**Product**
A floor-mounted six-axis painting robot arm for water-borne coatings, which can also handle parts.

**Who needs it and why**
- A rental firm lends arms to small finishing shops for weeks at a time.
- Users change often. Arms get run into their limits, knocked at the wrist, hosed down and moved by fork-lift in one piece.

**Targets**
- 300 arms a year.
- Payload 10 kg, centred up to 100 mm ahead of the tool face and 50 mm off its axis.
- Reach 2,001 mm from the waist axis to the wrist centre.
- Mass 275 kg.
- Base with its connectors, without mating plugs: within 650 × 500 mm of floor.
- Travel: waist ±150°; shoulder 130° forward and 100° back from upright; elbow 75° up and 85° down from level; wrist roll ±150°, bend ±110°, tool ±320°.
- Single-move speeds: waist and shoulder 130°/s, elbow 160°/s, wrist roll and bend 380°/s, tool 500°/s.
- Returns to a taught point within ±0.1 mm.

**Environment**
- Paint mist and water jets: IP65.
- No explosive atmospheres; solvent paints are excluded.

**Hard use**
- A full-speed overrun of waist, shoulder or elbow leaves the structure and drives sound.
- A damaged wrist is exchanged on site as one unit.
- On power failure the arm holds still, and it knows its position afterwards.

**Must fit**
- Floor: four M16 bolts on a 330 mm square.
- Tools: ISO 9409-1-40-4-M6.
- The fleet's control cabinets, through two size 16B connectors on the base.
- Two 6 mm air lines at 6 bar to the forearm, and twelve signal wires to the elbow.

---

**Two metres of arm on one shoulder**

The shoulder stands 170 mm ahead of the waist axis. A 730 mm lower arm and a forearm set 130 mm up and 1,093 mm out give 170 + 730 + √(130² + 1,093²) = 2,001 mm.

Stretched level, the payload asks 98.1 N × (1.831 + 0.208) m = 200 N m of the shoulder. The arm's own weight asks far more: I estimate 871 N m in all. A 2 kW motor through a 121:1 cycloidal reducer gives 9.55 × 121 × 0.8 = 924 N m, rated as 920; the reducer bears 1,078.

A balancing cylinder would relieve the motor, but puts a sliding rod and two more joints into the paint mist. I leave it out, which leaves an estimated margin of only 49 N m. A kilogram at the wrist centre costs 18 N m of that, so the housings from the elbow outward are aluminium. Base, turntable, turret and lower arm are ductile iron, for stiffness.

**One cheek or two**

A lower arm with two cheeks would twist less. It would have to straddle the shoulder motor, whose cover ends 162 mm beyond the waist's middle plane, while the near cheek reaches 229 mm the other way. That fork is over 390 mm wide and needs more bearings. A single-sided arm bolts straight to the two reducers, whose own bearings carry it. Its beam is about 124 × 105 mm at mid-length, cored, with an outer channel for the leads. I estimate 100 MPa at its root at the waist's peak torque, against 145 allowed.

**Leads up the middle of the waist**

The harness must survive nearly a full turn, so it rises on the waist axis through a sleeve of 52 mm bore. The motor therefore can't stand on that axis. Beside the 403 mm base drum, its 130 mm flange would make 533 mm, over the 500 allowed. It stands inside the turret, 104 mm off-axis, and a 24-tooth pinion drives an 80-tooth hollow gear on a hollow reducer. The ratio is 80/24 × 36.75 = 122.5.

Torque is 9.55 × 122.5 × 0.8 = 936 N m, rated as 930. On a level floor it only accelerates the arm: with about 149 kg m² stretched, 930/149 = 6.2 rad/s², so 150°/s takes 0.42 s, and somewhat more with the motor's own rotor.

**A forearm that rolls round its own cables**

A roll motor on the forearm's axis would be simpler, but would force the wrist's leads outside, where ±167° of roll winds them up. A 400 W motor lies beside the axis instead. A toothed belt, 24 to 31 teeth, drives a hollow 50:1 strain-wave unit, and the leads pass through a 20 mm sleeve.

The drive gives 1.27 × 64.6 × 0.75 = 61.5 N m. The offset payload asks 98.1 × √(0.208² + 0.05²) = 21. Tilting is the harder load: with the payload centred 100 mm ahead of the tool face, I estimate about 795 N m when shoulder and elbow lift together at their peaks, against 849 for the output bearing.

The elbow has a 1 kW motor on its axis and a 141:1 cycloidal reducer: 3.18 × 141 × 0.8 = 359 N m, rated as 358, against an estimated 303.

**A wrist that comes off**

A one-piece forearm would save a joint, but a bent wrist would then take the whole forearm with it. I split it into a tube and a wrist fork, joined by a 90 mm spigot, a dowel and six M8. The fork's 88 mm neck has a 76 mm bore. The payload bends its start with 98.1 × 0.655 = 64 N m, or 2.2 MPa on 29,700 mm³, so stiffness and casting set the wall, not strength.

The bend motor, 200 W, lies in the fork 194 mm behind its axis, and gives 0.64 × 64.6 × 0.75 = 31 N m through belt and reducer. It needs 21 for the payload and about 1.5 for the head. The tool motor drives its 50:1 reducer directly: 25.6 N m, against 98.1 × 0.05 = 4.9.

**Paint outside, grease inside**

All motors lie under covers. Connectors and covers over dry rooms have 1 mm nitrile gaskets, most other sealed joints O-rings or liquid gasket. Lip seals close the cable sleeve, the roll hub and the wrist trunnion. The first three motors have shaft seals, because their shafts stand in grease.

**When a customer overruns it**

The waist's dog meets a replaceable S355 tongue, 18 × 25 mm, with rubber pads. The drive's peak pushes with 2,450/0.157 = 15.6 kN. At 25 mm thick, S355 yields at 345 MPa, so the tongue yields fully at 18² × 25/4 × 345 = 699 N m, which over 33 mm is 21.2 kN. Its skin starts to yield at two thirds of that, 14.1 kN, so the drive's peak may leave a slight set but doesn't fold it. In a crash it is meant to bend before the dog suffers, and is unscrewed from outside. Stretched, at 150°/s, the arm brings 149 × 2.62²/2 = 511 J, which bends it by about 24 mm at 21.2 kN once the drive is cut off. A hardened stop would pass the blow into the castings.

Two TPU bumpers on the turret stop the lower arm. The rear one takes an estimated 150 J: enough for half speed (97 J) once the drive is cut off, not for full speed (390 J). More would need a longer stroke than the room behind the arm allows at 115° of travel. The brief asks only 100°, so a thicker bumper must use the difference; both bumpers are to be sized for 390 J plus the rotor's energy and the push of drive and weight, and their seats for the force.

**Making 300 a year**

The large housings and the domed covers are sand-cast round cores and milled at their seats; this volume doesn't fill a die. Draft, thick bosses at the threads and openings for the cores follow from that. Flat covers and gaskets are laser-cut. Hubs, sleeves and motor flanges are turned, so that their pilots run true.

**The conduit past shoulder and elbow**

The remaining leads leave the turret by a slanted gland. They run in a 40 mm conduit, which slides through two guides on the lower arm and enters the elbow's side. At the rear ends of travel it bends to a radius of 45 to 60 mm, which is tight: the thickest lead, 8 mm, bends to 5.6 diameters, where moving leads usually ask 7.5 or more. It is soft, corrugated and meant to be replaced, but the loop must be widened and its life tested.

**Building and servicing**

The waist is built on a stand, because its screws go in from below. Then come the shoulder drive, lower arm, bench-built elbow, tube and wrist. The harness is pulled through before the remaining covers close.

To exchange a wrist, its covers come off, the motor plugs and the tool motor's coupler are parted, the tie that holds the leads in the fork is cut, six screws are undone, and the air hose is released through the open joint. Changing the roll belt is worse: the wrist's leads pass through it and must be drawn back first. Each motor has a spring-set brake, and batteries under a hood on the base keep the encoders' counts.

**Check against the brief**

- Payload: not shown. By estimate the drives hold it, but with thin margins: 871 of 920 N m at the shoulder, and 795 of 849 on the roll unit's bearing. Both loads have to be worked out from weighed links, then tested.
- Reach: met, 2,001 mm.
- Mass: missed by my tally. The links add up to 74 + 122 + 61 + 22 + 18.5 + 5 = 302.5 kg against the specified 275; to be weighed. The turret should be cast in aluminium; whether that saves 27.5 kg and the weight of the elbow stops, stays stiff enough, and holds the shoulder's screws and the bumpers' blows has to be worked out.
- Floor area: met, 557 × 434 mm.
- Travel: met by the joints, but at the shoulder's forward end only on a plinth; ±172°, 147° and 115°, 83° and 98°, ±167°, ±125°, ±360°. The thicker rear bumper may bring the 115° down to the 100° asked. At 130° forward the elbow's axis is 535 + 730 × cos 130° = 66 mm above the base's foot, and the lower arm's end has a radius of 93 mm, so it would strike a level floor. The plinth's height has to be worked out with the elbow folded.
- Speeds: met within the motors' limits; 150, 150, 183, 430, 430 and 602°/s. The elbow motor, nearest its limit, then turns at 4,300 of 5,000 rpm.
- Repeatability: to be tested. The waist gears' 0.2 mm of play becomes 0.2/80/36.75 × 2,100 = 0.14 mm at the tool, so precise points should be approached from one side, as repeatability is measured. From both sides the reducer's own play, typically up to an arc minute or 0.6 mm, comes on top.
- IP65: to be tested. Without explosion protection, the arm needs a warning against solvent paints.
- Overrun: waist not shown; whether the bent tongue still holds the dog, and the dog outlasts it, must be calculated before the test. Shoulder missed at full speed. Forward, the arm would also strike the floor before its bumper, which it meets only at 166°; the new one must act just past the 130° asked. Elbow missed: only the controller limits it. It needs cushioned stops on the lower arm's end, still to be sized, and clear of the 83° up that full reach takes; each kilogram there costs the shoulder 7 N m.
- Wrist exchange: met, by six screws; the zero must be set again afterwards. A knock may reach further: the waist's peak pushes 2,450/2.1 = 1,170 N at the tool, or 1,190 N m on the roll unit's bearing, against 849. That push must be limited, or the bearing enlarged.
- Power failure: the batteries keep the position (0.3 mA from a typical 2.4 Ah cell lasts 8,000 h); the brakes' hold is to be tested.
- Fork-lift: missed as yet. The base has eight M8 threads for brackets, which aren't designed yet; shared evenly, the weight puts about 370 N on each. The brackets must enclose the forks, and be worked out for uneven load and tipping with the arm folded.
- Floor bolts, tool face, air and signal lines: met; 330 mm square, four M6 on 40 mm, two 6 mm hoses, twelve poles.
- Connectors: size 16B as asked, but the cabinets' pin plan is still needed from the buyer.
- Volume: six a week suits these processes; machining and assembly hours aren't worked out yet, nor the cost.

**Not yet in the model below**
- Holding up its release: fork-lift brackets, elbow stops, shoulder bumpers, the turret's metal, the plinth, the conduit's loop, the roll bearing's protection, the solvent warning.

design.py (build123d, millimetres) builds the pieces and their assembly, and ends with product, the parts list, where each made piece names the folder of its shop programs. Its other words: bodies: what moves as one, the first standing still; joins: how the copies of a body hold; joints: a tree, each at 0 in the pose drawn; couples: gears, screws, belts and cables; cables: drawn only; order: each copy with the way it comes from, and how far; show: about six seconds of the product at work; stands: false if it is held, hung or bolted down; mounted: what a wall, door or bench holds; yearly: how many are made in a year; spec: the ratings, loads, sizes and flows of such a product; drives: what moves each axis; tools: tool points with their payload; unit: two parts of one bought reducer or screw. Part 1 of 5:

FILE: design.py
"""Sealed six-axis arm: 10 kg payload, 2001 mm reach, 275 kg.

Base and turret pieces are drawn about the J1 axis, the others in the frame of their link. Each casting is its outside,
less its cored room, less its list of machining cuts.
"""
import math
from functools import cache
from typing import NamedTuple

from build123d import *


# ---------------------------------------------------------------- axes and pose
SHOULDER_X, SHOULDER_Z = 170, 535
ARM_LENGTH, ELBOW_OFFSET, FOREARM_LENGTH, HEAD_LENGTH = 730, 130, 1093, 108
ARM_LEAN = 30
SHOULDER = (SHOULDER_X, SHOULDER_Z)

# ---------------------------------------------------------------- shop sizes
DRAFT, STOCK, LEAD_IN = 1.2, 3, 0.5
GASKET = 1  # drawn as cut; the screws squeeze it by a tenth to a fifth
BOSS_WALL, BOSS_DEEP = 5, 18  # round and behind a thread whose screw comes from the wet side, so that it stays blind
UNIT_GAP, SLIP = 0.1, 0.04  # between the moving parts of a bought unit; off a shaft that slides into its seat
PILOT_PLAY, BEARING_GRIP = 0.12, 0.02  # off a large pilot in a milled seat; of a bearing ring in its seat (N7) or on its shaft (m5)
BEARING_FLOAT = 0.02  # off an outer ring that slides in its seat (G6)
PITCH = {3: 0.5, 4: 0.7, 5: 0.8, 6: 1, 8: 1.25, 10: 1.5, 12: 1.75, 14: 2}
CLEARANCE = {3: 3.4, 4: 4.5, 5: 5.5, 6: 6.6, 8: 9, 10: 11, 12: 13.5, 14: 15.5}
COUNTERBORE = {3: 6.5, 4: 8, 5: 10, 6: 11, 8: 15, 10: 18, 12: 20, 14: 24}
CAP_HEAD = {3: 5.5, 4: 7, 5: 8.5, 6: 10, 8: 13, 10: 16, 12: 18, 14: 21}  # ISO 4762
HEX_KEY = {3: 2.5, 4: 3, 5: 4, 6: 5, 8: 6, 10: 8, 12: 10, 14: 12}
BUTTON_HEAD = {4: (7.6, 2.2, 2.5), 5: (9.5, 2.75, 3)}  # ISO 7380: across, high, key
KEYS = {14: (5, 2.3), 19: (6, 2.8), 22: (6, 2.8), 32: (5, 2.3)}  # DIN 6885, by shaft: width, depth in the hub
CORD, CORD_GROOVE, CORD_DEPTH = 2.5, 3.2, 2  # O-rings in face grooves
DOWEL_D, DOWEL_LENGTH = 6, 16
DIAMOND_SHANK, DIAMOND_D, DIAMOND_LAND, DIAMOND_THICK = 6.01, 5.99, 1, 4.4  # a diamond pin: its round half (m6), and its relieved half (g6)
LIP_ANGLE = 30  # of the cone that leads a shaft into its lip seal
ZERO_DOT = 3  # drilled marks that stand face to face when an axis is at its zero
ZERO_LINE = 3.2  # the width of milled marks
PLUG_D, PLUG_PITCH, PLUG_THREAD, PLUG_HEAD, PLUG_HIGH = 10, 1, 8, 14, 3  # DIN 908
OUTLET_D, OUTLET_PITCH, OUTLET_FLATS, OUTLET_HIGH, HOSE_D = 12, 1.5, 19, 7, 6
UNION_NOSE, UNION_LONG, GREASE_UNION_HIGH = 10, 30, 12  # a union reaches through its wall, so that a finger gets at its inner collet
GREASE_ELBOW = (14, 10, 16)  # across, height of its hose, reach of its collet
CONDUIT_D, GLAND_THREAD, GLAND_PITCH, GLAND_BORE, GLAND_NUT, GLAND_HIGH, GLAND_PLATE = 40, 36, 1.5, 30, 60, 48, 6
GLAND_CORD = 54  # under each gland plate
LARGE_POWER_D, MEDIUM_POWER_D, SMALL_POWER_D, ENCODER_D = 11, 8, 6, 5  # leads


# ---------------------------------------------------------------- bought drives
class Servo(NamedTuple):
    """An AC servo motor with brake and encoder. Its flange face is z = 0, and its shaft points to +z."""
    square: float
    corners: float  # across
    pilot: float
    pilot_high: float
    circle: float
    screw: int
    flange: float
    body: float
    cap_d: float
    cap: float
    shaft: int
    shaft_length: float
    end_screw: int
    socket_z: float  # of the power lead; the encoder's lies socket_step further back
    socket_step: float
    socket_high: float
    low_sockets: bool = False  # they take angled plugs, whose leads run across the case to its +y


SERVO_2000 = Servo(130, 165, 110, 5, 145, 8, 12, 155, 90, 30, 22, 45, 6, -118, 26, 18)
SERVO_1000 = Servo(80, 104, 70, 3, 90, 6, 8, 138, 70, 27, 19, 35, 6, -95, 28, 12)
SERVO_400 = Servo(60, 77, 50, 3, 70, 4, 7, 108, 52, 27, 14, 30, 4, -96, 24, 6, True)
SERVO_200 = Servo(60, 77, 50, 3, 70, 4, 7, 78, 52, 27, 14, 30, 4, -66, 24, 6, True)
LOW_SOCKET = [(-7, -7, 1), (7, -7, 1), (7, 7, 1), (-4, 7), (-7, 4)]  # keyed by a cut corner
MOTOR_PLUG, PLUG_NECK = (20, 18, 14), (11, 8, 16)  # long, wide, high; across, height of its lead, reach

# Reducers have their output face at z = 0 and their input toward +z. Each part is a list of (diameter, up to z).
J1_OUTPUT, J1_BORE = [(176, 30), (188, 40), (176, 70)], 66
J1_CASE, J1_CASE_FROM = [(199, 28), (250, 54), (199, 72)], 6
J1_INPUT, J1_INPUT_FROM, J1_INPUT_BORE = [(92, 88), (116, 97), (84, 118), (80, 128)], 44, 64
J2_OUTPUT, J2_BORE = [(176, 26), (188, 36), (168, 70)], 24
J2_CASE, J2_CASE_FROM = [(204, 24), (244, 48), (204, 72), (90, 76)], 6  # the last step centres the motor flange
J2_INPUT, J2_INPUT_FROM = [(44, 88)], 39
J3_OUTPUT, J3_BORE = [(118, 26), (124, 34), (100, 60)], 20
J3_CASE, J3_CASE_FROM = [(132, 22), (159, 42), (132, 62), (56, 66)], 5
J3_INPUT, J3_INPUT_FROM = [(36, 78)], 37
J4_OUTPUT, J4_BORE, J4_PILOT = [(112, 8), (128, 14), (106, 22)], 28, (44, 4)  # the recess that centres the hub
J4_CASE, J4_CASE_FROM = [(140, 5), (170, 15), (140, 40), (90, 45)], 1
J4_INPUT, J4_INPUT_FROM, J4_INPUT_BORE = [(72, 40), (38, 49), (32, 63)], 22.1, 26
J5_OUTPUT = [(54, 8), (60, 13)]
J5_CASE, J5_CASE_FROM = [(72, 18), (90, 26), (60, 29)], 4
J5_INPUT, J5_INPUT_FROM = [(48, 24), (38, 33), (32, 47)], 13.1
J6_OUTPUT, J6_BORE = [(30, 2), (68, 8), (72, 13)], 10  # it starts with a spigot, 2 before its face
J6_CASE, J6_CASE_FROM, J6_SQUARE, J6_FLANGE, J6_ADAPTER, J6_END = [(80, 20)], 4, 84, 28, 62, 50
J6_INPUT, J6_INPUT_FROM = [(44, 30), (26, 46)], 13.1

# ---------------------------------------------------------------- base
BASE_PARTING, DRUM_D, DRUM_TOP, DRUM_WALL = 6, 403, 168, 12
FOOT = [(50, 196), (190, 196, 12), (226, 162, 10), (212, 138, 10), (168, 84)]
FOOT_TOP, PLINTH_X, PLINTH_Y, PLINTH_TOP = 26, 205, 92, 16
ANCHOR_SQUARE, ANCHOR_D, ANCHOR_SEAT, ANCHOR_Z = 330, 17, 36, 24  # M16 floor bolts
FOOT_HOLE, FOOT_HOLE_D, FOOT_HOLE_SINK = (203, 164), 6.6, 14  # they screw the casting to the mill's plate
BASE_DOWELS, BASE_DOWEL_D = [(-160, -132.5), (-160, 132.5)], 10
GUSSETS = [((48, 182), (92, 182), (156, 182), 142, 16), ((158, 101), (165, 108), (201, 143), 100, 14)]  # root, crest, toe, top, thickness
LUG_X, LUG_Y, LUG_WIDE, LUG_TOP, LUG_HOLES = 59, 206, 22, 46, (11, 34)  # eight M8 for the fork-lift brackets that carry the whole robot
PAD_X, PAD_WIDE, PAD_TOP = 211, 50, 50
BOX_X, BOX_Y, BOX_TOP, BOX_WALL = -299, 141, 138, 10
WINDOW_Y, WINDOW_Z = 112, (27, 117)
WELL_X, WELL_Y, WELL_TOP, WELL_WALL, WELL_END = (-293, -235), 103, 207, 8, 84  # the battery well
DECK_Z, DECK_UNDER, DECK_WEB, DECK_BOSS, DECK_PILOT = 100, 82, 12, 200, 5
J1_HUB_CORD, J1_RIM_CORD, J1_DOWEL = 70, 162, (0, 52)  # in the deck: O-rings inside and outside the screws
# The J1 stop is a mild steel tongue with two rubber pads, screwed into a window in the drum's far side; the turntable's dog meets it just past 172 degrees either way.
J1_STOP_SEAT, J1_STOP_Z, J1_STOP_HIGH, J1_STOP_WINDOW, J1_STOP_BOSS = 200, 142, 25, 60, (126, 157)  # the boss on the drum: wide, top
J1_TONGUE, J1_TONGUE_TIP, J1_STOP_FLANGE, J1_STOP_PAD = 18, 145, (120, 16), (24, 23, 3)
FLOOR_HOLE, FLOOR_PLATE_D, FLOOR_Z, FLOOR_TOP, FLOOR_SHEET = 240, 280, 7, 22, 2
PANEL, PANEL_THICK = [(-134, 12, 6), (134, 12, 6), (134, 132, 6), (-134, 132, 6)], 5
MULTIPOLE_Y, PANEL_Z, MULTIPOLE, MULTIPOLE_CUT, MULTIPOLE_HOLES = (-48, 24), 72, (43, 113, 28), (35, 86), (32, 103)  # size 16B housings
MULTIPOLE_FLANGE, USER_FLANGE = 4, 3  # each lies on its gasket
USER_SOCKET, USER_SQUARE, USER_D, USER_HOLES = (88, 52), 34, 24, 26
AIR_INLETS, GREASE_OUTLET = [(74, 98), (100, 98)], (-98, 52)  # the old grease of J1 leaves here
HOOD_X, HOOD_Y, HOOD_SHEET, HOOD_BOSS = (-297, -227), 120, 3, (27, 15)  # a boss halfway along each side of the well: place, across
BOARD_SIZE, BOARD_Z, BOARD_THICK, BOARD_LEDGE, BOARD_HOLE = (38, 160), 180, 1.6, 70, (9, 0, 12)
BATTERY_PLUG, CELL_X, CELL_PLUS_Y, CELL_PEGS = 26, -8.5, 63, [(6, 2.75), (-6, 49.25)]  # two AA holders
J1_DRAIN, BOWL_DRAIN, BASE_TIE = (-71, 0), 6, (-135, -32)  # grease outlet; water outlet; the pillar that the harness is tied to
EARTH_AT, LOCK_WASHER, EARTH_LUG = (-60, 60), (10, 5.3, 0.6), (1, 5.5, 16)  # outside, bore, thickness; thickness, barrel, reach
J1_MARK_X, J1_MARK_Z, J1_MARK = 195, 153, (24, 26, 8)
J1_SLEEVE, J1_SLEEVE_NOSE = ([(88, 5), (60 - SLIP, 169)], [(52, 169)]), 56  # outside, bore; where its cone starts

# ---------------------------------------------------------------- turntable and turret
TABLE_D, TABLE_UNDER, TABLE_TOP, TABLE_HUB, TABLE_LAND = 448, 171, 183, 252, (408, 384)  # lands: inner edges below and above
DOME_D, DOME_TOP, GEAR_ROOM, GEAR_ROOM_TOP, PINION_ROOM, PINION_FLOOR = 184, 240, 171, 218, 58, 185
J1_MODULE, J1_TEETH, J1_PINION_TEETH, GEAR_WIDE, BACKLASH = 2, 80, 24, 18, 0.1
J1_MOTOR_ANGLE, PINION_WIDE, PINION_HUB, PINION_LONG, PINION_Z = 165, 20, 36, 39, 195
J1_BEARING, J1_SEAL, J1_CORD = (80, 100, 10), (60, 75, 8), 205  # bore, outside, width
J1_SEAL_BACK = GEAR_ROOM_TOP + J1_BEARING[2] + 1 + J1_SEAL[2]  # its lip faces the grease, which presses it against a shoulder
# the dog under the turntable is a tooth on a broad back, and grows out of a buttress on the hub: radius, half width, corner
J1_DOG, J1_DOG_BOTTOM, J1_BUTTRESS, J1_BUTTRESS_BOTTOM = [(120, 24, 3), (140, 24, 3), (140, 6, 3), (167, 10, 3)], 130, (116, 172, -36, 36, 10), 159
TURRET_DOWELS, TURRET_DOWEL_R, J1_PLUG = (75, 255), 208, (66, -18)
FLANGE_TOP, TURRET_WALL, TURRET_NEAR, TURRET_FAR, TURRET_FRONT, TURRET_CORNERS = 198, 9, -103, 125, 196, (32, 23)
TURRET_SIDE = [(-171, 186), (215, 186), (215, 640, 20), (74, 646, 60), (-140, 432, 40), (-171, 355, 40)]
FOOT_BLEND = [(197, 9), (202, 3.5), (207, 0.5), (212, -2)]  # where the walls sweep out into the flange: height, and how far out
TOWER_SQUARE, TOWER_CORNER = 160, 46  # round the J1 motor
TURRET_MOUTH, TURRET_MOUTH_TOP, TURRET_CORD = 386, 215, 395  # its foot is a closed ring, for the screws and the O-ring
TOWER_SIDE = [(-205, 186), (-40, 186), (-40, 503), (-157, 503, 14), (-205, 455)]
# the J1 motor is lifted by 55 and taken out through a hatch on the far side
HATCH_BOX, HATCH_Y, HATCH_SHEET = [(-192, 218, 12), (24, 218, 12), (24, 504, 12), (-158, 504, 14), (-192, 470, 14)], 128, 4
HATCH_WINDOW = [(-168, 239, 10), (1, 239, 10), (1, 483, 10), (-148, 483, 10), (-168, 463, 10)]
HATCH_BOSS_WALL = 3.5  # the threads end within the frame, and its bosses only back the drill's point
TURRET_TIE, TIE_BAR = (46, -98), 9  # a bar across the side window, which the harness is tied to
MOTOR_BOX = [(34, 380, 20), (240, 373, 25), (276, 440, 25), (276, 612, 25), (229, 671, 25), (110, 671, 60), (34, 595, 60)]
MOTOR_BOX_Y, MOTOR_BOX_RIM = (-60, 128), 21
MOTOR_BOX_RIM_THICK = 12  # between its screw bosses
BARREL_D, BARREL_Y, J2_FACE, J2_RECESS = 268, (-155, -52), -160, 247  # barrel and ribs meet the body without blends
EARS, EAR_SPREAD, EAR_R, EAR_D, EAR_Y, EAR_BLEND, EAR_SPOT_FACE = (44, -52), 6.5, 133, 28, -62, 12, 17
TOP_BOSSES, BOSS_D, BOSS_TOP, GREASE_Y, GREASE_Z, GREASE_X = (-29, 95), 20, 679, -80, 563, 310
TOP_RIB_Z = 650  # the underside of a rib, through which the barrel feeds the near top boss
SHELF, SHELF_Z, RIB_Y, RIB_Z, RIB_X, RIB_THICK = [(150, -102), (176, -102), (236, -86, 8), (236, 90, 8), (176, 118), (150, 118)], (275, 299), (-78, 0, 78), (234, 342), 214, 14
EYE_LUG_X, EYE_Z, EYES = (-128, -94), 508, [(-111, -80), (-111, 80)]  # they hoist the turret at assembly
SIDE_Y, SIDE_THICK = -106, 7
SIDE_COVER = [(-166, 221, 8), (153, 221, 10), (153, 392, 8), (82, 404, 130), (22, 493, 8), (-68, 493, 20), (-135, 427, 36), (-166, 353, 36)]
SIDE_WINDOW = [(-140, 258, 16), (112, 258, 20), (112, 366, 20), (30, 390, 16), (-4, 296, 16), (-140, 296, 16)]  # the wall goes on behind the rear bumper
CABLE_BOX = [(-145, 223, 6), (-7, 223, 8), (-7, 353, 8), (-52, 353, 20), (-147, 306, 10), (-166, 262, 30), (-166, 241, 7), (-150, 238, 8)]
CABLE_BOX_Y, LID_THICK, BOX_LID_WINDOW = -221, 6, [(-122, 238, 10), (-30, 238, 10), (-30, 330, 10), (-62, 330, 10), (-122, 294, 10)]
BOX_MOUTH = [(-148, 259, 8), (68, 259, 8), (68, 318, 8), (6, 332, 8), (-14, 296, 8), (-138, 296, 8)]
PLINTH = [(-20, 223), (80, 223, 6), (92, 345, 6), (-20, 353)]
PLATEAU, PLATEAU_Y, PLATEAU_PLUG = [(60, 223), (130, 223, 6), (130, 287, 10), (60, 322)], -170, (95, 243)  # the grease inlet of J1
PLUG_BOSS_D, PLUG_BOSS_Y = 22, -173
GLAND_AT, GLAND_SLOPES, GLAND_SQUARE = (39, -172, 307), (29, 21), 90  # the plate tips outward, then forward
GLAND_POCKET, GLAND_POCKET_HIGH = 94, 50
REAR_BUMPER, REAR_BUMPER_Y = [(-42, 356, 2), (-4, 356, 2), (-4, 389, 2), (-42, 371, 2)], -170
REAR_BUMPER_SCREW = (-18, 365)  # where the arm can't reach its head
REAR_BOSS = [(-42, 346, 3), (-4, 346, 3), (-4, 379, 5), (-42, 361, 5)]  # behind the bumper, and 9 short of its slope
FRONT_BUMPER, FRONT_BUMPER_Y, FRONT_BUMPER_SCREW = [(126, 240, 2), (162, 240, 2), (146, 295, 3), (134, 295, 3), (126, 276, 3)], -134, (141, 267)
BUMPER_HIGH, BUMPER_GRIP = 50, 38  # the arm meets them just past 115 degrees behind upright and at 166 before it; each bears on a milled wall
# The rear one gives 8 before metal meets: 38 kN and 150 J, against 14 kN from the drive's peak and 97 J from the stretched arm at half speed.
# A solid beam under it, a dowel behind each bumper and two M8 inside the cable box lead the blow into the turret's iron
STOP_BEAM, STOP_PAD = [(-48, 333, 6), (0, 333, 6), (0, 358), (-48, 358)], (15, 22)  # in the cover; in the turret: radius round screws and dowel, thickness
STOP_DOWELS, STOP_DOWEL_D, STOP_DOWEL_LENGTH, STOP_DOWEL_SUNK = [(-24, 352), (122, 247)], 16, 35, 14
STOP_SLOT = 17  # the front dowel's slot in the cover points at the rear dowel
J2_COVER_HIGH, COVER_WALL = 33, 5
J2_FLANGE_THICK, J2_CORD, J3_FLANGE_THICK, J3_CORD = 22, 162, 20, 103  # motor flanges
J2_RIM_CORD, J2_RIM_STEP, J2_RIM_GROOVE = 195, 13, 16  # an O-ring on a step of the flange's rim keeps the grease from the motor
J2_RIM_BOSS = (226, 5)  # the wall of that O-ring's bore: across, and how far it runs on past the flange all round

# ---------------------------------------------------------------- lower arm: z along it, x to its front
ARM_PARTING, J2_HUB_D, J2_HUB_Y, J2_DISH, J2_DISH_Y, J2_SEAT_Y = -160, 246, (-157, -219), 194, -212, -200
J3_HUB_D, J3_HUB_Y, J3_FACE, J3_SEAT_Y = 186, (-130, -201), -132, -168
# along, rear flank, front flank, front at the outer face, outer face, inner face
ARM_ROWS = [(40, -112, 100, 84, -214, -150), (95, -99, 78, 66, -221, -134), (160, -74, 70, 60, -227, -124), (230, -58, 69, 59, -229, -124),
            (340, -55, 69, 58, -229, -124), (450, -56, 69, 57, -229, -126), (550, -60, 70, 56, -228, -131), (620, -65, 73, 60, -204, -131),
            (700, -80, 82, 72, -197, -131)]
ARM_EDGE, ARM_CLEAR = 9, 153  # edge radius; clear of the shoulder barrel
CHANNEL = [(-86, 30), (46, 30), (46, 620, 150), (66, 720, 60), (48, 796, 50), (-48, 796, 50), (-66, 720, 60), (-46, 620, 150), (-44, 240, 250), (-66, 140, 200)]
CHANNEL_Y, CHANNEL_RAMP = -171, (82, 178)
ARM_CORE, ARM_CORE_Y, ARM_WINDOWS, ARM_WINDOW = (-46, 54, 205, 600), (-163, -138), (245, 375, 505), (44, 60)
HUB_GROOVE, HUB_HOLLOW, HUB_HOLLOW_DEEP = (96, 113), 60, 40
HUB_SOLID = 70  # degrees to each side of the beam, where the groove stops and the hub is solid
DRAINS, DRAIN_D = [(0, z + k * 12) for z in ARM_WINDOWS for k in (-1, 1)], 6.6  # they drain the box, and screw the arm to the mill's plate
CHANNEL_COVER, CHANNEL_COVER_Y, CHANNEL_SHEET, CHANNEL_SCREWS = (100, 186, 552), -226, 3, (31, 203, 534)
CHANNEL_HORNS = (5, 18)  # the cover arches over the conduit at its lower end: width and length of its tips
SADDLES, SADDLE, SADDLE_SHEET, SADDLE_Y = (310, 440), (48, 31, 82, 20), 1.5, -190  # inside width and height, overall length, width
GUIDE_COLLAR, GUIDE_LONG, WEAR_RING = 51, 30, (44, 176, 200)  # the flared bush in each saddle; the ring on the conduit: across, from, to
J2_GROUPS, J2_SPREAD, J2_CIRCLES, J2_PLUG = (22, 142, 262), 15.5, (140, 100), (46, -39)
J2_HUB_CORD, J3_HUB_CORD, PORT_CORD = 70, 54, 10  # O-rings between the grease ways and the screws
J2_DOWEL, J3_DOWEL, J3_OUTLET = (10, 68), (0, 42), (0, -42)  # the grease of J3 goes in on its axis and leaves beside it
J3_SCREWS = [(x * s, z) for s in (-1, 1) for x, z in ((40, -28), (42, 0), (40, 28))]
PADS, PAD_Y = [(256, 32, 81), (406, 26, 77)], (8, 22)  # for the user's hose brackets: along, long, out to; to each side of the parting
WALL_BOSSES = (650, 30, 43, -190)  # in the channel's walls, below the elbow hub: along, long, in to, up to
J2_MARK_X, J2_MARK_Y, J2_MARK = 119, -178, (24, 12, 3)

# ---------------------------------------------------------------- elbow: x along the forearm, J3 at the origin
ELBOW_Y, ELBOW_D, ELBOW_WALL, ELBOW_FRONT, J3_RECESS = (-128, 120), 184, 7, 176, 162
REAR_TILT, REAR_OUT, REAR_HIGH, REAR_RIM, REAR_ROLL = 25, 132, 50, 19, 1.1
# tilt, distance behind J3, and the circles (y, z, radius) that the section is drawn round
ELBOW_ROWS = [
    (REAR_TILT, REAR_OUT + STOCK, [(-90, -37, 35), (0, -45, 35), (62, -38, 35), (52, 88, 45), (0, 94, 45), (-80, 88, 45)]),
    (17, 82, [(-90, -43, 35), (0, -51, 35), (62, -44, 35), (42, 112, 55), (0, 121, 63), (-66, 114, 58)]),
    (8, 22, [(-88, -27, 35), (0, -35, 35), (60, -28, 35), (18, 120, 78), (0, 126, 85), (-46, 116, 75)]),
    (0, -45, [(-78, 9, 40), (0, 0, 40), (54, 8, 40), (6, 127, 88), (0, 130, 91), (-26, 116, 82)]),
    (0, -100, [(-44, 58, 54), (0, 51, 54), (34, 57, 54), (2, 129, 92.5), (0, 130, 93.5), (-8, 125, 90)]),
    (0, -145, [(0, 84, 64), (0, 130, 93.5)]),
    (0, -ELBOW_FRONT - STOCK, [(0, 85, 61.5), (0, 130, 89.5)])]
J4_RING, J4_RING_THICK, J4_MOUTH = [(0, 85, 60), (0, 130, 88)], 22, [(0, 80, 46), (0, 130, 72.5)]
RING_R, RING_DOWEL_ANGLES = 79, (15, 165)  # the ring's screws go through the J4 reducer's flange; a diamond pin clocks that flange in the elbow, and one the ring on it
RING_SEAM = 0.1  # left between ring and elbow for the liquid gasket, so that the screws clamp the flange
J4_SEAT_PAD, J4_SEAT_DEEP = [(-90, -60, 30), (90, -60, 30), (90, 90, 90), (-90, 90, 90)], 22  # the metal behind that flange
J4_COLLAR_X, J4_COLLAR_D, J4_COLLAR_TAPER = 140, 186, 5.5  # the nose stays round to its face, as the wall of that flange's recess
ELBOW_GLAND, ELBOW_GLAND_Y, ELBOW_GLAND_D, ELBOW_BEND, BEND_START = (80, 138), -114, 86, 42, 60
ELBOW_PLUGS, USER_Y, USER_BOSS = [(-98, 66), (74, 77)], 102, 56
# The elbow's three plugs open into its body, to drain it and to test it for leaks
SUNK_PLUG, SUNK_PLUG_Y, SUNK_PLUG_BOSS = (133, 130), -91, (24, 12)
GAUGE_HOLE, GAUGE_HOLE_ANGLE, BARREL_R = -102, 50, 91.5  # a thread in the J3 barrel for the zeroing gauge
ELBOW_TIE, ELBOW_RIMS = (80, 106), (20, 22)  # the post that the harness is tied to; rear and front rim with their stock
J3_COVER_HIGH, J3_MOUTH, ELBOW_BLEND = 26, 146, 16
J4_FACE, J4_SEAL, J4_SEAL_BACK = 181, (100, 120, 10), 186
BELT_PITCH, BELT_BACK, BELT_WIDE, SMALL_TEETH, LARGE_TEETH = 5, 1.7, 10, 24, 31  # HTD 5M
PITCH_LINE, TOOTH_WIDE, TOOTH_DEEP, PULLEY_FLANGE, PULLEY_WIDE = 0.57, 3.2, 2.1, 2, 14
J4_CENTRES, J5_CENTRES = 53.5, 193.7  # belts of 245 and 525
SET_SCREWS, J4_PULLEY_OUT, J5_PULLEY_OUT = {24: 8, 31: 5}, 8, 31  # M4 lengths by teeth; flanges from the motors' faces
J4_MOTOR_X, J4_BRACKET_WEB, J4_BRACKET_LEGS, J4_BRACKET_PLAY, SLOT_TRAVEL = 108, 8, 32, 5.5, 3
TAKE_UP_WASHER = (9, 4.3, 0.8)  # outside, bore, thickness: over the wide holes and slots by which the belts are tensioned
J4_BRACKET = [(-31, 45, 8), (31, 45, 8), (31, 84, 20), (46, 108, 6), (46, 152, 12), (-46, 152, 12), (-46, 108, 6), (-31, 84, 20)]
J4_MARK_X, J4_MARK_Y, J4_MARK = 188, -86, (18, 28, 5)
J4_INDEX_X, J4_INDEX_Y, J4_INDEX = 205, -77, (24, 24, 15)  # its counterpart on the hub: long, wide, thick

# ---------------------------------------------------------------- forearm: x along the J4 axis
HUB_X, TUBE_X, FORK_X, TUBE_SEAT, FORK_SEAT = 199, 212, 530, 226, 558
FLANGE_D, FLANGE_CIRCLE, SPIGOT_D, SPIGOT_HIGH, FLANGE_CORD = 158, 124, 90, 4, 98
HUB_CIRCLE, HUB_RECESS = 70, 82
HUB_NOSE, HUB_RELIEF = 94, (99.4, 2.6)  # the seal's track is hardened, ground and plated between a cone and a relief (root, width)
TUBE_D, TUBE_BORE, NECK_D, NECK_BORE, FLARE_D = 100, 86, 88, 76, 146
SCALLOP_D, SCALLOP_R, SCALLOP_LONG = 70, 88, 76  # the hollows between the ribs are cut round by a disc cutter
TUBE_OUTLET, FORK_OUTLET, OUTLET_Y = 240, 573, -68
J4_SLEEVE = [(40, 3), (24, 92)], [(20, 92)]
FORK_SIDE = [(778, -40, 10), (812, -59, 12), (1130, -59, 22), (1161, -17, 30), (1161, 17, 30), (1130, 59, 22), (812, 59, 12), (778, 40, 10)]
NECK_PAD, NECK_PAD_Y, GAUGE_FLAT = [(776, -54, 3), (812, -54), (812, -40), (776, -40)], 31, (24, 30)
FORK_Y, CHEEK_Y, THROAT_X, WRIST_COVER_HIGH, WRIST_COVER_WALL = 74, 44, 990, 21, 4
FORK_ROOM = [(792, -31, 8), (822, -41, 8), (980, -41, 8), (980, 41, 8), (822, 41, 8), (792, 31, 8)]
FORK_FEED, FORK_FEED_TOE = (812, -38, 10), 828  # crest and toe of two ribs from rim to rim, through which risers feed the near rim and the neck's pad
FORK_RIM, FORK_TIE = 16, (786, 15)  # under the covers; the bar that the wrist leads are tied to
WRIST_SCREWS_X, WRIST_SCREWS_Z = (818, 920, 1022, 1124), 50
J5_FACE, J5_MOTOR_Y, J5_PLATE, J5_PLATE_SLOTS, J5_LEDGE = -40, -58, (110, 72, 5), (45, 24), (14, 10)
J5_BEARING, J5_BEARING_Y, J5_SEAL, J5_SEAL_BACK = (60, 85, 13), 54, (70, 85, 8), 53  # in one plain bore: the bearing floats, the lip faces the wet gap
TRUNNION = [(44 - SLIP, 3), (J5_SEAL[0], 14), (66, 15), (J5_BEARING[0] + BEARING_GRIP, 28)], [(36, 28)]
TRUNNION_NOSE, TRUNNION_CORD, J5_OUTPUT_CORD = 66, 56, 46
GROMMET_Y, GROMMET_SQUEEZE, GROMMET_LEADS = (52, 60), 2.4, [(3, -2), (-3, 4)]  # squeezed into the trunnion, it grips the two J6 leads
COUPLER_X, COUPLER_Y, COUPLER_Z, COUPLER_TAB = (955, 978), (56, 89), -24, (987, 4)  # where the J6 leads are plugged into the harness
COUPLER_WIDE, COUPLER_PITCH, LOOP_Y, HARNESS_Y = 26, 12, 82, 64
LOOP_X, LOOP_Z, LOOP_GAP = 900, 30, 7.5  # the loop of the J6 leads under the far cover

# ---------------------------------------------------------------- head: origin at the wrist centre
HEAD_HALF, HEAD_REAR, HEAD_FRONT, HEAD_ROUND = 42, -82, 55, 14
HEAD_ROOM, HEAD_ROOM_TOP = [(-75, -32, 8.5), (34, -32, 8.5), (34, 32, 8.5), (-75, 32, 8.5)], 32
HEAD_LID_SHEET, LID_CROWN, LID_CROWN_HIGH, LID_WALL = 5, [(-74, -30, 12.5), (30, -30, 12.5), (30, 30, 12.5), (-74, 30, 12.5)], 4, 4  # the crown is hollow over the J6 motor's plugs
LEAD_WAY_Y, LEAD_WAY_CUTTER, LEAD_WAYS = 38, 30, [(-68, -17, -35, -10), (-68, 22, -12, 8)]  # slots in the far wall take the J6 leads up and on to the trunnion
SOCKET_WAY = (18, 37.5)  # a slot in the front wall passes the bare sockets: wide, down to
ADAPTER_PLAY = 0.3  # of the J6 reducer's square adapter in its pocket
J6_FACE = 81
TOOL_FLANGE = [(68, 10), (50, 27)], [(30, 2.5), (PLUG_D - PLUG_PITCH, 18), (25, 27)]  # ISO 9409-1-40-4-M6
TOOL_CORD = 38  # this O-ring and a plug under the recess close the J6 gear
TOOL_CIRCLE, TOOL_SCREW, TOOL_DOWEL = 40, 6, 6
POINTER_X, POINTER_TIP, POINTER_WIDE, POINTER_SHEET = (34, 99), 27, 8, 2


# ================================================================ sketching and machining helpers
X, Y, Z = Vector(1, 0, 0), Vector(0, 1, 0), Vector(0, 0, 1)


class Side(NamedTuple):
    """A flat face to sketch on or to machine: its two sketch axes, and the way out of the metal."""
    origin: Vector
    u: Vector
    v: Vector
    out: Vector

    def at(self, u=0, v=0, high=0):
        return self.origin + self.u * u + self.v * v + self.out * high

    def lifted(self, high):
        return self._replace(origin=self.at(high=high))

    def flipped(self):
        return self._replace(out=-self.out)

    def moved(self, place):
        origin = (place * Pos(self.origin)).position
        return Side(origin, *((place * Pos(self.origin + way)).position - origin for way in self[1:]))

    def place(self, u=0, v=0, high=0, turn=0):
        return Plane(self.at(u, v, high), self.u, self.out).location * Rot(0, 0, turn)


def side(way, level, about=(0, 0)):
    """The face that looks along way ("-Y") at that coordinate. It is sketched in the two other coordinates, from about."""
    axis, u, v = {"X": (X, Y, Z), "Y": (Y, X, Z), "Z": (Z, X, Y)}[way[1]]
    return Side(axis * level + u * about[0] + v * about[1], u, v, axis if way[0] == "+" else -axis)


def polar(radius, angle, about=(0, 0)):
    return about[0] + radius * math.cos(math.radians(angle)), about[1] + radius * math.sin(math.radians(angle))


def circle_of(count, diameter, first=0, about=(0, 0)):
    return [polar(diameter / 2, first + 360 * k / count, about) for k in range(count)]


def grid(us, vs):
    return [(u, v) for u in us for v in vs]


def rectangle(u0, u1, v0, v1, radius=0):
    return [(u0, v0, radius), (u1, v0, radius), (u1, v1, radius), (u0, v1, radius)]


def centred(wide, high, radius=0, about=(0, 0)):
    return rectangle(about[0] - wide / 2, about[0] + wide / 2, about[1] - high / 2, about[1] + high / 2, radius)


def disc(diameter, about=(0, 0)):
    return centred(diameter, diameter, diameter / 2, about)


def turned_by(corners, angle, to=(0, 0)):
    return [(*polar(math.hypot(u, v), angle + math.degrees(math.atan2(v, u)), to), *radius) for u, v, *radius in corners]


def hull(circles):
    """The corners of a taut band round circles (u, v, radius), which are listed anticlockwise."""
    normals = [math.degrees(math.atan2(b[1] - a[1], b[0] - a[0]) - math.acos((a[2] - b[2]) / math.dist(a[:2], b[:2])))
               for a, b in zip(circles, circles[1:] + circles[:1])]
    corners = []
    for k, (u, v, radius) in enumerate(circles):
        sweep = (normals[k] - normals[k - 1]) % 360
        parts = math.ceil(sweep / 130)
        reach = radius / math.cos(math.radians(sweep / parts / 2))
        corners += [(*polar(reach, normals[k - 1] + sweep * (i + 0.5) / parts, (u, v)), radius) for i in range(parts)]
    return corners


def legs(corners):
    """Each corner with its radius, and the directions in which the outline comes and goes."""
    points = [Vector(*corner[:2]) for corner in corners]
    for k, corner in enumerate(corners):
        yield points[k], sum(corner[2:]), (points[k] - points[k - 1]).normalized(), (points[(k + 1) % len(points)] - points[k]).normalized()


def hand_of(corners):
    """1 if an outline runs anticlockwise, else -1."""
    return math.copysign(1, sum(a[0] * b[1] - a[1] * b[0] for a, b in zip(corners, corners[1:] + corners[:1])))


def inset(corners, by, least=0):
    """An outline moved inward all round; rounded corners keep at least that radius."""
    hand, moved = hand_of(corners), []
    for point, radius, come, go in legs(corners):
        point += Z.cross(come + go) * (hand * by / (1 + come.dot(go)))
        moved.append((point.X, point.Y, radius and max(radius - by * hand * math.copysign(1, come.cross(go).Z), least)))
    return moved


def sketch(on, corners):
    """A face on a side, through corners (u, v) or (u, v, radius)."""
    if hand_of(corners) * on.u.cross(on.v).dot(on.out) < 0:
        corners = corners[::-1]
    bends = []
    for point, radius, come, go in legs(corners):
        half = math.radians(come.get_angle(go)) / 2
        reach, crown = radius * math.tan(half), (go - come).normalized() * (radius / math.cos(half) - radius) if radius else Vector()
        bends.append([on.at(p.X, p.Y) for p in (point - come * reach, point + crown, point + go * reach)])
    edges = []
    for before, (start, middle, end) in zip(bends[-1:] + bends, bends):
        if (start - before[2]).length > 1e-5:
            edges.append(Edge.make_line(before[2], start))
        if (end - start).length > 1e-5:
            edges.append(Edge.make_three_point_arc(start, middle, end))
    return Face(Wire(edges)).clean()


def smooth(on, corners, points=22):
    """The same sketch as one smooth curve, with as many points on each side of u = 0, for lofts whose sections differ in kind."""
    rim = Wire(sketch(on, corners).edges())
    top, bottom = (rim.param_at_point(rim.closest_points(on.at(0, v))[0]) for v in (1000, -1000))
    way = math.copysign(1, rim.tangent_at(top).dot(on.u))
    half = way * (bottom - top) % 1
    stations = [(start + way * share * k / points) % 1 for start, share in ((top, half), (bottom, 1 - half)) for k in range(points)]
    return Face(Wire([Edge.make_spline(rim.positions(stations), periodic=True, parameters=list(range(2 * points + 1)))]))


def lathe_sketch(on, corners, spot=(0, 0)):
    """A half section (radius, height) about the normal of a side, and that axis."""
    return sketch(Side(on.at(*spot), on.u, on.out, on.u.cross(on.out)), corners), Axis(on.at(*spot), on.out)


def stepped(outside, bore=(), start=0, chamfer=0.0):
    """The half section of a turned piece, from lists of (diameter, up to z). Its outer edges are broken by chamfer."""
    def stairs(steps):
        return [(d / 2, z) for (d, top), low in zip(steps, [start] + [top for _, top in steps]) for z in (low, top)]
    points = stairs(outside) + stairs(bore or [(0, outside[-1][1])])[::-1]
    points = [p for k, p in enumerate(points) if p != points[k - 1]]
    section = []
    for point, _, come, go in legs(points):
        if abs(come.cross(go).Z) > 0.5:
            cut = chamfer if point.X and come.cross(go).Z > 0 else 0
            section += [(round(p.X, 4), round(p.Y, 4)) for p in ([point - come * cut, point + go * cut] if cut else [point])]
    return section


def mound(on, corners, high, edge=0, down=0, edge_down=0, draft=DRAFT):
    """A drafted body that rises from a side, and may sink below it too, with rounded far edges."""
    halves = []
    for face, size, radius in ((on, high, edge), (on.flipped(), down, edge_down)):
        if size:
            with BuildPart() as half:
                extrude(sketch(Side(Vector(), X, Y * round(face.u.cross(face.v).dot(face.out)), Z), corners), size, taper=draft)
                if radius:
                    fillet(half.faces().sort_by(Axis.Z)[-1].edges(), radius)
            halves.append(half.part.transform_shape(Matrix(face.place().wrapped.Transformation())))
    return halves[0] + halves[1] if halves[1:] else halves[0]


def prism(on, corners, high, below=0):
    return Solid.extrude(sketch(on.lifted(-below), corners), on.out * (high + below))


class Cut(NamedTuple):
    """A machining feature, measured down from a side. above: how much metal may stand over that side."""
    kind: str  # drill, tap, ream, sink, bore, groove, scallop: round, at spots; face, pocket, undercut, outside: spots are an outline
    on: Side
    spots: list
    size: float = 0
    depth: float = 0
    above: float = 0
    pitch: float = 0

    @property
    def drilled(self):
        """Diameter and depth of the drill that goes first."""
        return {"tap": (round(self.size - self.pitch + 0.01, 1), self.depth + 2.5 * self.pitch), "ream": (self.size - (0.2 if self.size < 13 else 0.5), self.depth + 1.5)}.get(self.kind, (self.size, self.depth))

    def moved(self, place):
        return self._replace(on=self.on.moved(place))

    def solids(self):
        if self.kind == "face" and self.size:  # a ring: size is its inner diameter
            return prism(self.on, self.spots, self.above).cut(prism(self.on, disc(self.size), self.above + 1, 1)).solids()
        if self.kind in ("face", "pocket", "undercut"):
            return [prism(self.on, self.spots, self.above, self.depth)]
        if self.kind == "outside":
            return prism(self.on, inset([c[:2] for c in self.spots], -self.size), self.above, self.depth).cut(prism(self.on, self.spots, self.above + 1, self.depth + 1)).solids()
        r, top = self.size / 2, self.above
        section = [(0, top), (r, top), (r, -self.depth)]
        if self.kind in ("bore", "ream"):
            section[1:2] = [(r + LEAD_IN, top)] * bool(top) + [(r + LEAD_IN, 0), (r, -LEAD_IN)]
        if self.kind in ("drill", "tap", "ream"):
            d, deep = self.drilled
            section += [(d / 2, -self.depth), (d / 2, -deep)] * (self.kind != "drill") + [(0, -deep - 0.3 * d)]
        elif self.kind == "groove":
            section = rectangle(r - CORD_GROOVE / 2, r + CORD_GROOVE / 2, -self.depth, top)
        else:
            section += [(0, -self.depth)]
        return [Solid.revolve(face, 360, axis) for face, axis in (lathe_sketch(self.on, section, spot) for spot in self.spots)]


def face(on, corners, above=STOCK + 3, inner=0):
    return Cut("face", on, corners, inner, above=above)


def pocket(on, corners, depth, above=0):
    return Cut("pocket", on, corners, 0, depth, above)


def outside(on, corners, depth, margin=30):
    return Cut("outside", on, corners, margin, depth)


def drill(on, spots, d, depth, above=0):
    return Cut("drill", on, spots, d, depth, above)


def tap(on, spots, d, depth, above=0, pitch=0):
    return Cut("tap", on, spots, d, depth, above, pitch or PITCH[d])


def ream(on, spots, d, depth):
    return Cut("ream", on, spots, d, depth)


def sink(on, spots, d, depth, above=0):
    return Cut("sink", on, spots, d, depth, above)


def bore(on, d, depth, spot=(0, 0)):
    return Cut("bore", on, [spot], d, depth)


def groove(on, cord_bore, spot=(0, 0)):
    return Cut("groove", on, [spot], cord_bore + CORD, CORD_DEPTH)


def port(on, spots, depth, above=0):
    """A spot face and a thread for a screw plug."""
    return [sink(on, spots, PLUG_HEAD + 2, 0, above)] * bool(above) + [tap(on, spots, PLUG_D, depth, pitch=PLUG_PITCH)]


def zero_dot(on, spot=(0, 0), above=1.5):
    return drill(on, [spot], ZERO_DOT, 1, above)


def zero_line(on, long, spot, depth):
    return pocket(on, centred(long, ZERO_LINE, ZERO_LINE / 2 - 0.04, spot), depth)


def machine(cuts):
    """Inside a BuildPart: takes the cuts off."""
    if cuts:
        add([solid for cut in cuts for solid in cut.solids()], mode=Mode.SUBTRACT, clean=False)


def within(place, cuts):
    """Cuts given in a link's frame, for a piece that stands at place in it."""
    return [cut.moved(place.inverse()) for cut in cuts]

class Screws(NamedTuple):
    """A set of screws in the frame of a link. on is the face of the tapped piece; the heads bear grip above it."""
    link: str
    on: Side
    spots: list
    d: int
    length: int
    grip: float
    standard: str = "ISO4762"

    @property
    def name(self):
        return f"{'Screw' if self.standard == 'ISO4762' else 'Button screw'} M{self.d}x{self.length}"

    @property
    def seat(self):
        return self.on.lifted(self.grip)

    def tapped(self, through=0):
        return tap(self.on, self.spots, self.d, through + 2 * PITCH[self.d] if through else math.ceil(self.length - self.grip + 1.5 * PITCH[self.d]))

    def clear(self, from_below=False):
        return drill(self.on.flipped() if from_below else self.seat, self.spots, CLEARANCE[self.d], self.grip + 0.5)

    def sunk(self, above, d=0):
        return sink(self.seat, self.spots, d or COUNTERBORE[self.d], 0, above)

    def bosses(self, wall=BOSS_WALL):
        """The metal that a core leaves behind the tapped face."""
        return [prism(self.on, disc(self.d + 2 * wall, spot), STOCK + 1, BOSS_DEEP) for spot in self.spots]

    def holes(self):
        """Clearance holes right through every plate and gasket under the heads."""
        return sink(self.seat, self.spots, CLEARANCE[self.d], self.grip)

    def places(self):
        return [LINKS[self.link] * self.seat.place(*spot) for spot in self.spots]


# ================================================================ where the links and drives stand
ARM = Pos(SHOULDER_X, 0, SHOULDER_Z) * Rot(0, -ARM_LEAN, 0)
ELBOW = ARM * Pos(0, 0, ARM_LENGTH)
FOREARM = ELBOW * Pos(0, 0, ELBOW_OFFSET)
HEAD = FOREARM * Pos(FOREARM_LENGTH, 0, 0)
LINKS = {"base": Pos(), "turret": Pos(), "J1 input": Pos(), "J1 rotor": Pos(), "J2 rotor": Pos(), "arm": ARM, "elbow": ELBOW, "J3 rotor": ELBOW,
         "forearm": FOREARM, "head": HEAD, "J6 rotor": HEAD, "flange": HEAD}

J1_MOTOR_AT = polar(J1_MODULE * (J1_TEETH + J1_PINION_TEETH) / 2, J1_MOTOR_ANGLE)
J4_AXIS, J5_AXIS, J3_ON_ARM = (0, ELBOW_OFFSET), (FOREARM_LENGTH, 0), (0, ARM_LENGTH)
J4_MOTOR_AT, J5_MOTOR_AT = (0, ELBOW_OFFSET - J4_CENTRES), (FOREARM_LENGTH - J5_CENTRES, 0)
J1_SEAT, J2_SEAT, J3_SEAT = DECK_Z + J1_CASE[1][1], J2_FACE + J2_CASE[1][1], J3_FACE + J3_CASE[1][1]
J2_BACK, J3_BACK, J4_BACK = J2_FACE + J2_CASE[2][1], J3_FACE + J3_CASE[2][1], J4_FACE - J4_CASE[3][1]
J2_MOTOR_Y, J3_MOTOR_Y, J6_MOTOR_X = J2_BACK + J2_FLANGE_THICK, J3_BACK + J3_FLANGE_THICK, J6_FACE + J6_OUTPUT[0][1] - J6_END
J4_SEAT, J4_FLANGE_THICK, RING_DOWELS = J4_FACE - J4_CASE[1][1], J4_CASE[1][1] - J4_CASE[0][1], [polar(RING_R, angle) for angle in RING_DOWEL_ANGLES]
GEAR_Z, J5_SEAT, RING_X = DECK_Z + J1_INPUT[1][1], J5_FACE - J5_CASE[0][1], ELBOW_FRONT + J4_RING_THICK
WELL_MIDDLE, HUB_DOWEL, J2_RIM_D = (sum(WELL_X) / 2, 0), (HUB_CIRCLE / 2, 0), J2_RIM_CORD + CORD + CORD_DEPTH

J1_DRIVE = Pos(0, 0, DECK_Z)
J1_GEAR = Pos(0, 0, GEAR_Z) * Rot(0, 0, J1_MOTOR_ANGLE)
J1_MOTOR = side("-Z", DOME_TOP).place(*J1_MOTOR_AT, turn=180 - J1_MOTOR_ANGLE)
J1_PINION = Pos(*J1_MOTOR_AT, PINION_Z) * Rot(0, 0, J1_MOTOR_ANGLE + 180 + 180 / J1_PINION_TEETH)
J1_ROTOR = J1_MOTOR * Rot(0, 0, -180 / J1_PINION_TEETH)
J2_DRIVE = side("+Y", J2_FACE).place(*SHOULDER, turn=180)
J2_MOTOR_FLANGE = J2_DRIVE * Pos(0, 0, J2_CASE[2][1])
J2_MOTOR = side("-Y", J2_MOTOR_Y).place(*SHOULDER, turn=180)
J3_DRIVE = side("+Y", J3_FACE).place(turn=180)
J3_MOTOR_FLANGE = J3_DRIVE * Pos(0, 0, J3_CASE[2][1])
J3_MOTOR = side("-Y", J3_MOTOR_Y).place(turn=180)
J4_DRIVE = side("-X", J4_FACE).place(*J4_AXIS)
J4_MOTOR = side("+X", J4_MOTOR_X).place(*J4_MOTOR_AT)
J4_HUB = side("+X", J4_FACE - J4_PILOT[1]).place()
J5_DRIVE = side("-Y", J5_FACE).place(*J5_AXIS)
J5_MOTOR = side("-Y", J5_MOTOR_Y).place(*J5_MOTOR_AT, turn=180)
J5_TRUNNION = side("+Y", HEAD_HALF - TRUNNION[0][0][1]).place()
J6_DRIVE = side("-X", J6_FACE + J6_OUTPUT[0][1]).place(turn=90)
J6_MOTOR = side("+X", J6_MOTOR_X).place(turn=-90)  # its sockets look down, at the lid
TOOL = side("+X", J6_FACE).place()
GLAND_SEAT = side("+Z", 0).moved(Pos(GLAND_AT) * Rot(0, GLAND_SLOPES[1], 0) * Rot(GLAND_SLOPES[0], 0, 0))
REAR_LEAN = Rot(0, REAR_TILT, 0)
REAR_SEAT = side("-X", -REAR_OUT).moved(REAR_LEAN)
REAR_OUTLINE = hull(ELBOW_ROWS[0][2])
PANEL_FACE = side("-X", BOX_X - GASKET - PANEL_THICK)
SIDE_FACE = side("-Y", SIDE_Y - GASKET)


def motor_screws(link, servo, place, length):
    return Screws(link, side("-Z", 0).moved(place), circle_of(4, servo.circle, 45), servo.screw, length, servo.flange)


def end_screw(link, servo, place, grip, length):
    return Screws(link, side("+Z", servo.shaft_length).moved(place), [(0, 0)], servo.end_screw, length, grip)


def j2_group(angle):
    """Four of the twelve output screws of the J2 reducer, anticlockwise."""
    return [polar(J2_CIRCLES[0] / 2, angle + k * J2_SPREAD) for k in (-1, 0, 1)] + [polar(J2_CIRCLES[1] / 2, angle)]


# ================================================================ screwed joints
J1_OUTPUT_SCREWS = Screws("base", side("-Z", DECK_Z), circle_of(9, 142), 12, 35, DECK_Z - DECK_UNDER)
J1_SLEEVE_SCREWS = Screws("base", side("-Z", DECK_UNDER), circle_of(4, 76, 45), 5, 12, J1_SLEEVE[0][0][1])
FLOOR_SCREWS = Screws("base", side("-Z", FLOOR_Z), circle_of(12, 262), 5, 10, GASKET + FLOOR_SHEET, "ISO7380")
PANEL_SCREWS = Screws("base", side("-X", BOX_X), grid((-124, -12, 124), (21, 123)), 5, 12, GASKET + PANEL_THICK)
MULTIPOLE_SCREWS = Screws("base", PANEL_FACE, [spot[:2] for y in MULTIPOLE_Y for spot in centred(*MULTIPOLE_HOLES, 0, (y, PANEL_Z))], 4, 10, GASKET + MULTIPOLE_FLANGE)
USER_SCREWS = Screws("base", PANEL_FACE, [spot[:2] for spot in centred(USER_HOLES, USER_HOLES, 0, USER_SOCKET)], 3, 8, GASKET + USER_FLANGE)
HOOD_SCREWS = Screws("base", side("+Z", WELL_TOP, WELL_MIDDLE), grid((-16, 16), (-93, 93)) + circle_of(2, 2 * HOOD_BOSS[0]), 5, 10, GASKET + HOOD_SHEET, "ISO7380")
BOARD_SCREWS = Screws("base", side("+Z", BOARD_Z, WELL_MIDDLE), [(-9, -75), (9, 75)], 4, 8, BOARD_THICK)
EARTH_SCREWS = Screws("base", side("+X", PAD_X), grid((-13, 13), (14, 39)), 5, 8, 0)
INNER_EARTH_SCREW = Screws("base", side("-Z", DECK_UNDER), [EARTH_AT], 5, 8, LOCK_WASHER[2] + EARTH_LUG[0])
J1_MARK_SCREWS = Screws("base", side("+X", J1_MARK_X, (0, J1_MARK_Z)), [(-7, 0), (7, 0)], 3, 12, J1_MARK[2])
J1_STOP_SCREWS = Screws("base", side("+Y", J1_STOP_SEAT, (0, J1_STOP_Z)), [(-46, 0), (46, 0)], 12, 35, J1_STOP_FLANGE[1])
J1_CASE_SCREWS = Screws("turret", side("-Z", J1_SEAT), circle_of(12, 228), 10, 40, J1_CASE[1][1] - J1_CASE[0][1])
GEAR_SCREWS = Screws("J1 input", side("+Z", GEAR_Z), circle_of(6, 102), 5, 20, 12)
J1_MOTOR_SCREWS = motor_screws("turret", SERVO_2000, J1_MOTOR, 25)
WASHER = (28, 6.6, 2)  # outside, bore, thickness: the pinion's end washer
PINION_SCREW = end_screw("J1 rotor", SERVO_2000, J1_MOTOR, WASHER[2], 12)
TURRET_SCREWS = Screws("turret", side("-Z", TABLE_TOP), circle_of(12, 428), 12, 25, TABLE_TOP - TABLE_UNDER)
J2_CASE_SCREWS = Screws("turret", side("-Y", J2_SEAT, SHOULDER), circle_of(16, 226, 11.25), 10, 40, J2_CASE[1][1] - J2_CASE[0][1])
J2_FLANGE_SCREWS = Screws("turret", side("+Y", J2_BACK, SHOULDER), circle_of(6, 180, 30), 6, 25, 15)
J2_MOTOR_SCREWS = motor_screws("turret", SERVO_2000, J2_MOTOR, 25)
J2_END_SCREW = end_screw("J2 rotor", SERVO_2000, J2_MOTOR, 10, 20)
J2_COVER_SCREWS = Screws("turret", side("+Y", MOTOR_BOX_Y[1]), [(52, 394), (170, 388), (262, 468), (262, 596), (170, 657), (48, 570)], 6, 20, 10)
HATCH_SCREWS = Screws("turret", side("+Y", HATCH_Y), grid((-179, 11), (230, 318, 406)) + [(-84, 230), (-168, 478), (-84, 492), (11, 492)], 5, 12, GASKET + HATCH_SHEET)
SIDE_SCREWS = Screws("turret", side("-Y", SIDE_Y), [(139, 230), (139, 380), (-9, 479), (-148, 372)], 6, 16, GASKET + SIDE_THICK)
INNER_SIDE_SCREWS = SIDE_SCREWS._replace(spots=[(-108, 248), (-44, 248)])
STOP_SCREWS = SIDE_SCREWS._replace(spots=[(-44, 319), (-72, 312)], d=8, length=20)
LID_SCREWS = Screws("turret", side("-Y", CABLE_BOX_Y), [(-132, 233), (-18, 233), (-18, 343), (-134, 300)], 6, 16, GASKET + LID_THICK)
GLAND_SCREWS = Screws("turret", GLAND_SEAT, grid((-36, 36), (-36, 36)), 5, 12, GLAND_PLATE)
REAR_BUMPER_SCREWS = Screws("turret", side("-Y", REAR_BUMPER_Y), [REAR_BUMPER_SCREW], 6, 50, BUMPER_GRIP)
FRONT_BUMPER_SCREWS = Screws("turret", side("-Y", FRONT_BUMPER_Y), [FRONT_BUMPER_SCREW], 6, 50, BUMPER_GRIP)
J2_OUTPUT_SCREWS = Screws("arm", side("-Y", J2_FACE), [spot for angle in J2_GROUPS for spot in j2_group(angle)], 12, 60, J2_FACE - J2_SEAT_Y)
J3_OUTPUT_SCREWS = Screws("arm", side("-Y", J3_FACE, J3_ON_ARM), J3_SCREWS, 14, 55, J3_FACE - J3_SEAT_Y)
CHANNEL_COVER_SCREWS = Screws("arm", side("-Y", CHANNEL_COVER_Y), grid((-CHANNEL_SCREWS[0], CHANNEL_SCREWS[0]), CHANNEL_SCREWS[1:]), 6, 12, CHANNEL_SHEET)
SADDLE_SCREWS = Screws("arm", side("-Y", SADDLE_Y), grid((-34, 34), SADDLES), 5, 8, SADDLE_SHEET)
J2_MARK_SCREWS = Screws("arm", side("+X", J2_MARK_X, (J2_MARK_Y, 0)), [(0, -6), (0, 6)], 3, 8, J2_MARK[2])
J3_CASE_SCREWS = Screws("elbow", side("-Y", J3_SEAT), circle_of(12, 147, 15), 6, 35, J3_CASE[1][1] - J3_CASE[0][1])
J3_FLANGE_SCREWS = Screws("elbow", side("+Y", J3_BACK), circle_of(6, 119, 30), 4, 20, 13)
J3_MOTOR_SCREWS = motor_screws("elbow", SERVO_1000, J3_MOTOR, 20)
J3_END_SCREW = end_screw("J3 rotor", SERVO_1000, J3_MOTOR, 10, 20)
J3_COVER_SCREWS = Screws("elbow", side("+Y", ELBOW_Y[1]), circle_of(4, 166, 20), 5, 16, 8)
REAR_SCREWS = Screws("elbow", REAR_SEAT, [(-115, 38), (-45, -66), (40, -65), (87, 25), (35, 125), (-45, 126)], 5, 16, 8)
ELBOW_GLAND_SCREWS = Screws("elbow", side("-Y", ELBOW_GLAND_Y, ELBOW_GLAND), circle_of(4, 74, 18), 4, 12, GLAND_PLATE)
ELBOW_USER_SCREWS = USER_SCREWS._replace(link="elbow", on=side("+Y", USER_Y, ELBOW_GLAND), spots=[spot[:2] for spot in centred(USER_HOLES, USER_HOLES)])
RING_SCREWS = Screws("elbow", side("+X", J4_SEAT, J4_AXIS), circle_of(12, 2 * RING_R, -30)[:9], 6, 35, 23)  # the J4 motor goes in where the other three would be
J4_BRACKET_SCREWS = Screws("elbow", side("-X", J4_BACK, J4_AXIS), grid((-39, 39), (-11, 11)), 4, 35, J4_BACK - J4_MOTOR_X + TAKE_UP_WASHER[2])
J4_MOTOR_SCREWS = motor_screws("elbow", SERVO_400, J4_MOTOR, 12)
J4_MARK_SCREWS = Screws("elbow", side("-Y", J4_MARK_Y, (J4_MARK_X, ELBOW_OFFSET)), [(0, -9), (0, 9)], 4, 12, J4_MARK[2])
J4_INDEX_SCREWS = Screws("forearm", side("-Y", J4_INDEX_Y, (J4_INDEX_X, 0)), [(0, -6), (0, 6)], 5, 20, J4_INDEX[2])
HUB_SCREWS = Screws("forearm", side("+X", J4_FACE), circle_of(8, HUB_CIRCLE, 22.5), 6, 25, 13)
J4_SLEEVE_SCREWS = Screws("forearm", side("+X", J4_FACE + HUB_SCREWS.grip), circle_of(2, 33), 3, 8, J4_SLEEVE[0][0][1])
TUBE_SCREWS = Screws("forearm", side("+X", TUBE_X), circle_of(6, FLANGE_CIRCLE, 30), 8, 25, TUBE_SEAT - TUBE_X)
FORK_SCREWS = Screws("forearm", side("+X", FORK_X), TUBE_SCREWS.spots, 8, 40, FORK_SEAT - FORK_X)
NEAR_COVER_SCREWS = Screws("forearm", side("-Y", -FORK_Y), grid(WRIST_SCREWS_X, (-WRIST_SCREWS_Z, WRIST_SCREWS_Z)), 5, 16, 8)
FAR_COVER_SCREWS = NEAR_COVER_SCREWS._replace(on=side("+Y", FORK_Y))
J5_CASE_SCREWS = Screws("forearm", side("-Y", J5_SEAT, J5_AXIS), circle_of(8, 81, 22.5), 4, 16, J5_CASE[1][1] - J5_CASE[0][1])
J5_PLATE_SCREWS = Screws("forearm", side("-Y", J5_MOTOR_Y, J5_MOTOR_AT), grid((-J5_PLATE_SLOTS[0], J5_PLATE_SLOTS[0]), (-J5_PLATE_SLOTS[1], J5_PLATE_SLOTS[1])), 4, 12, J5_PLATE[2] + TAKE_UP_WASHER[2])
COUPLER_SCREW = Screws("forearm", side("+Y", FORK_Y), [(COUPLER_TAB[0], COUPLER_Z)], 4, 12, COUPLER_TAB[1])
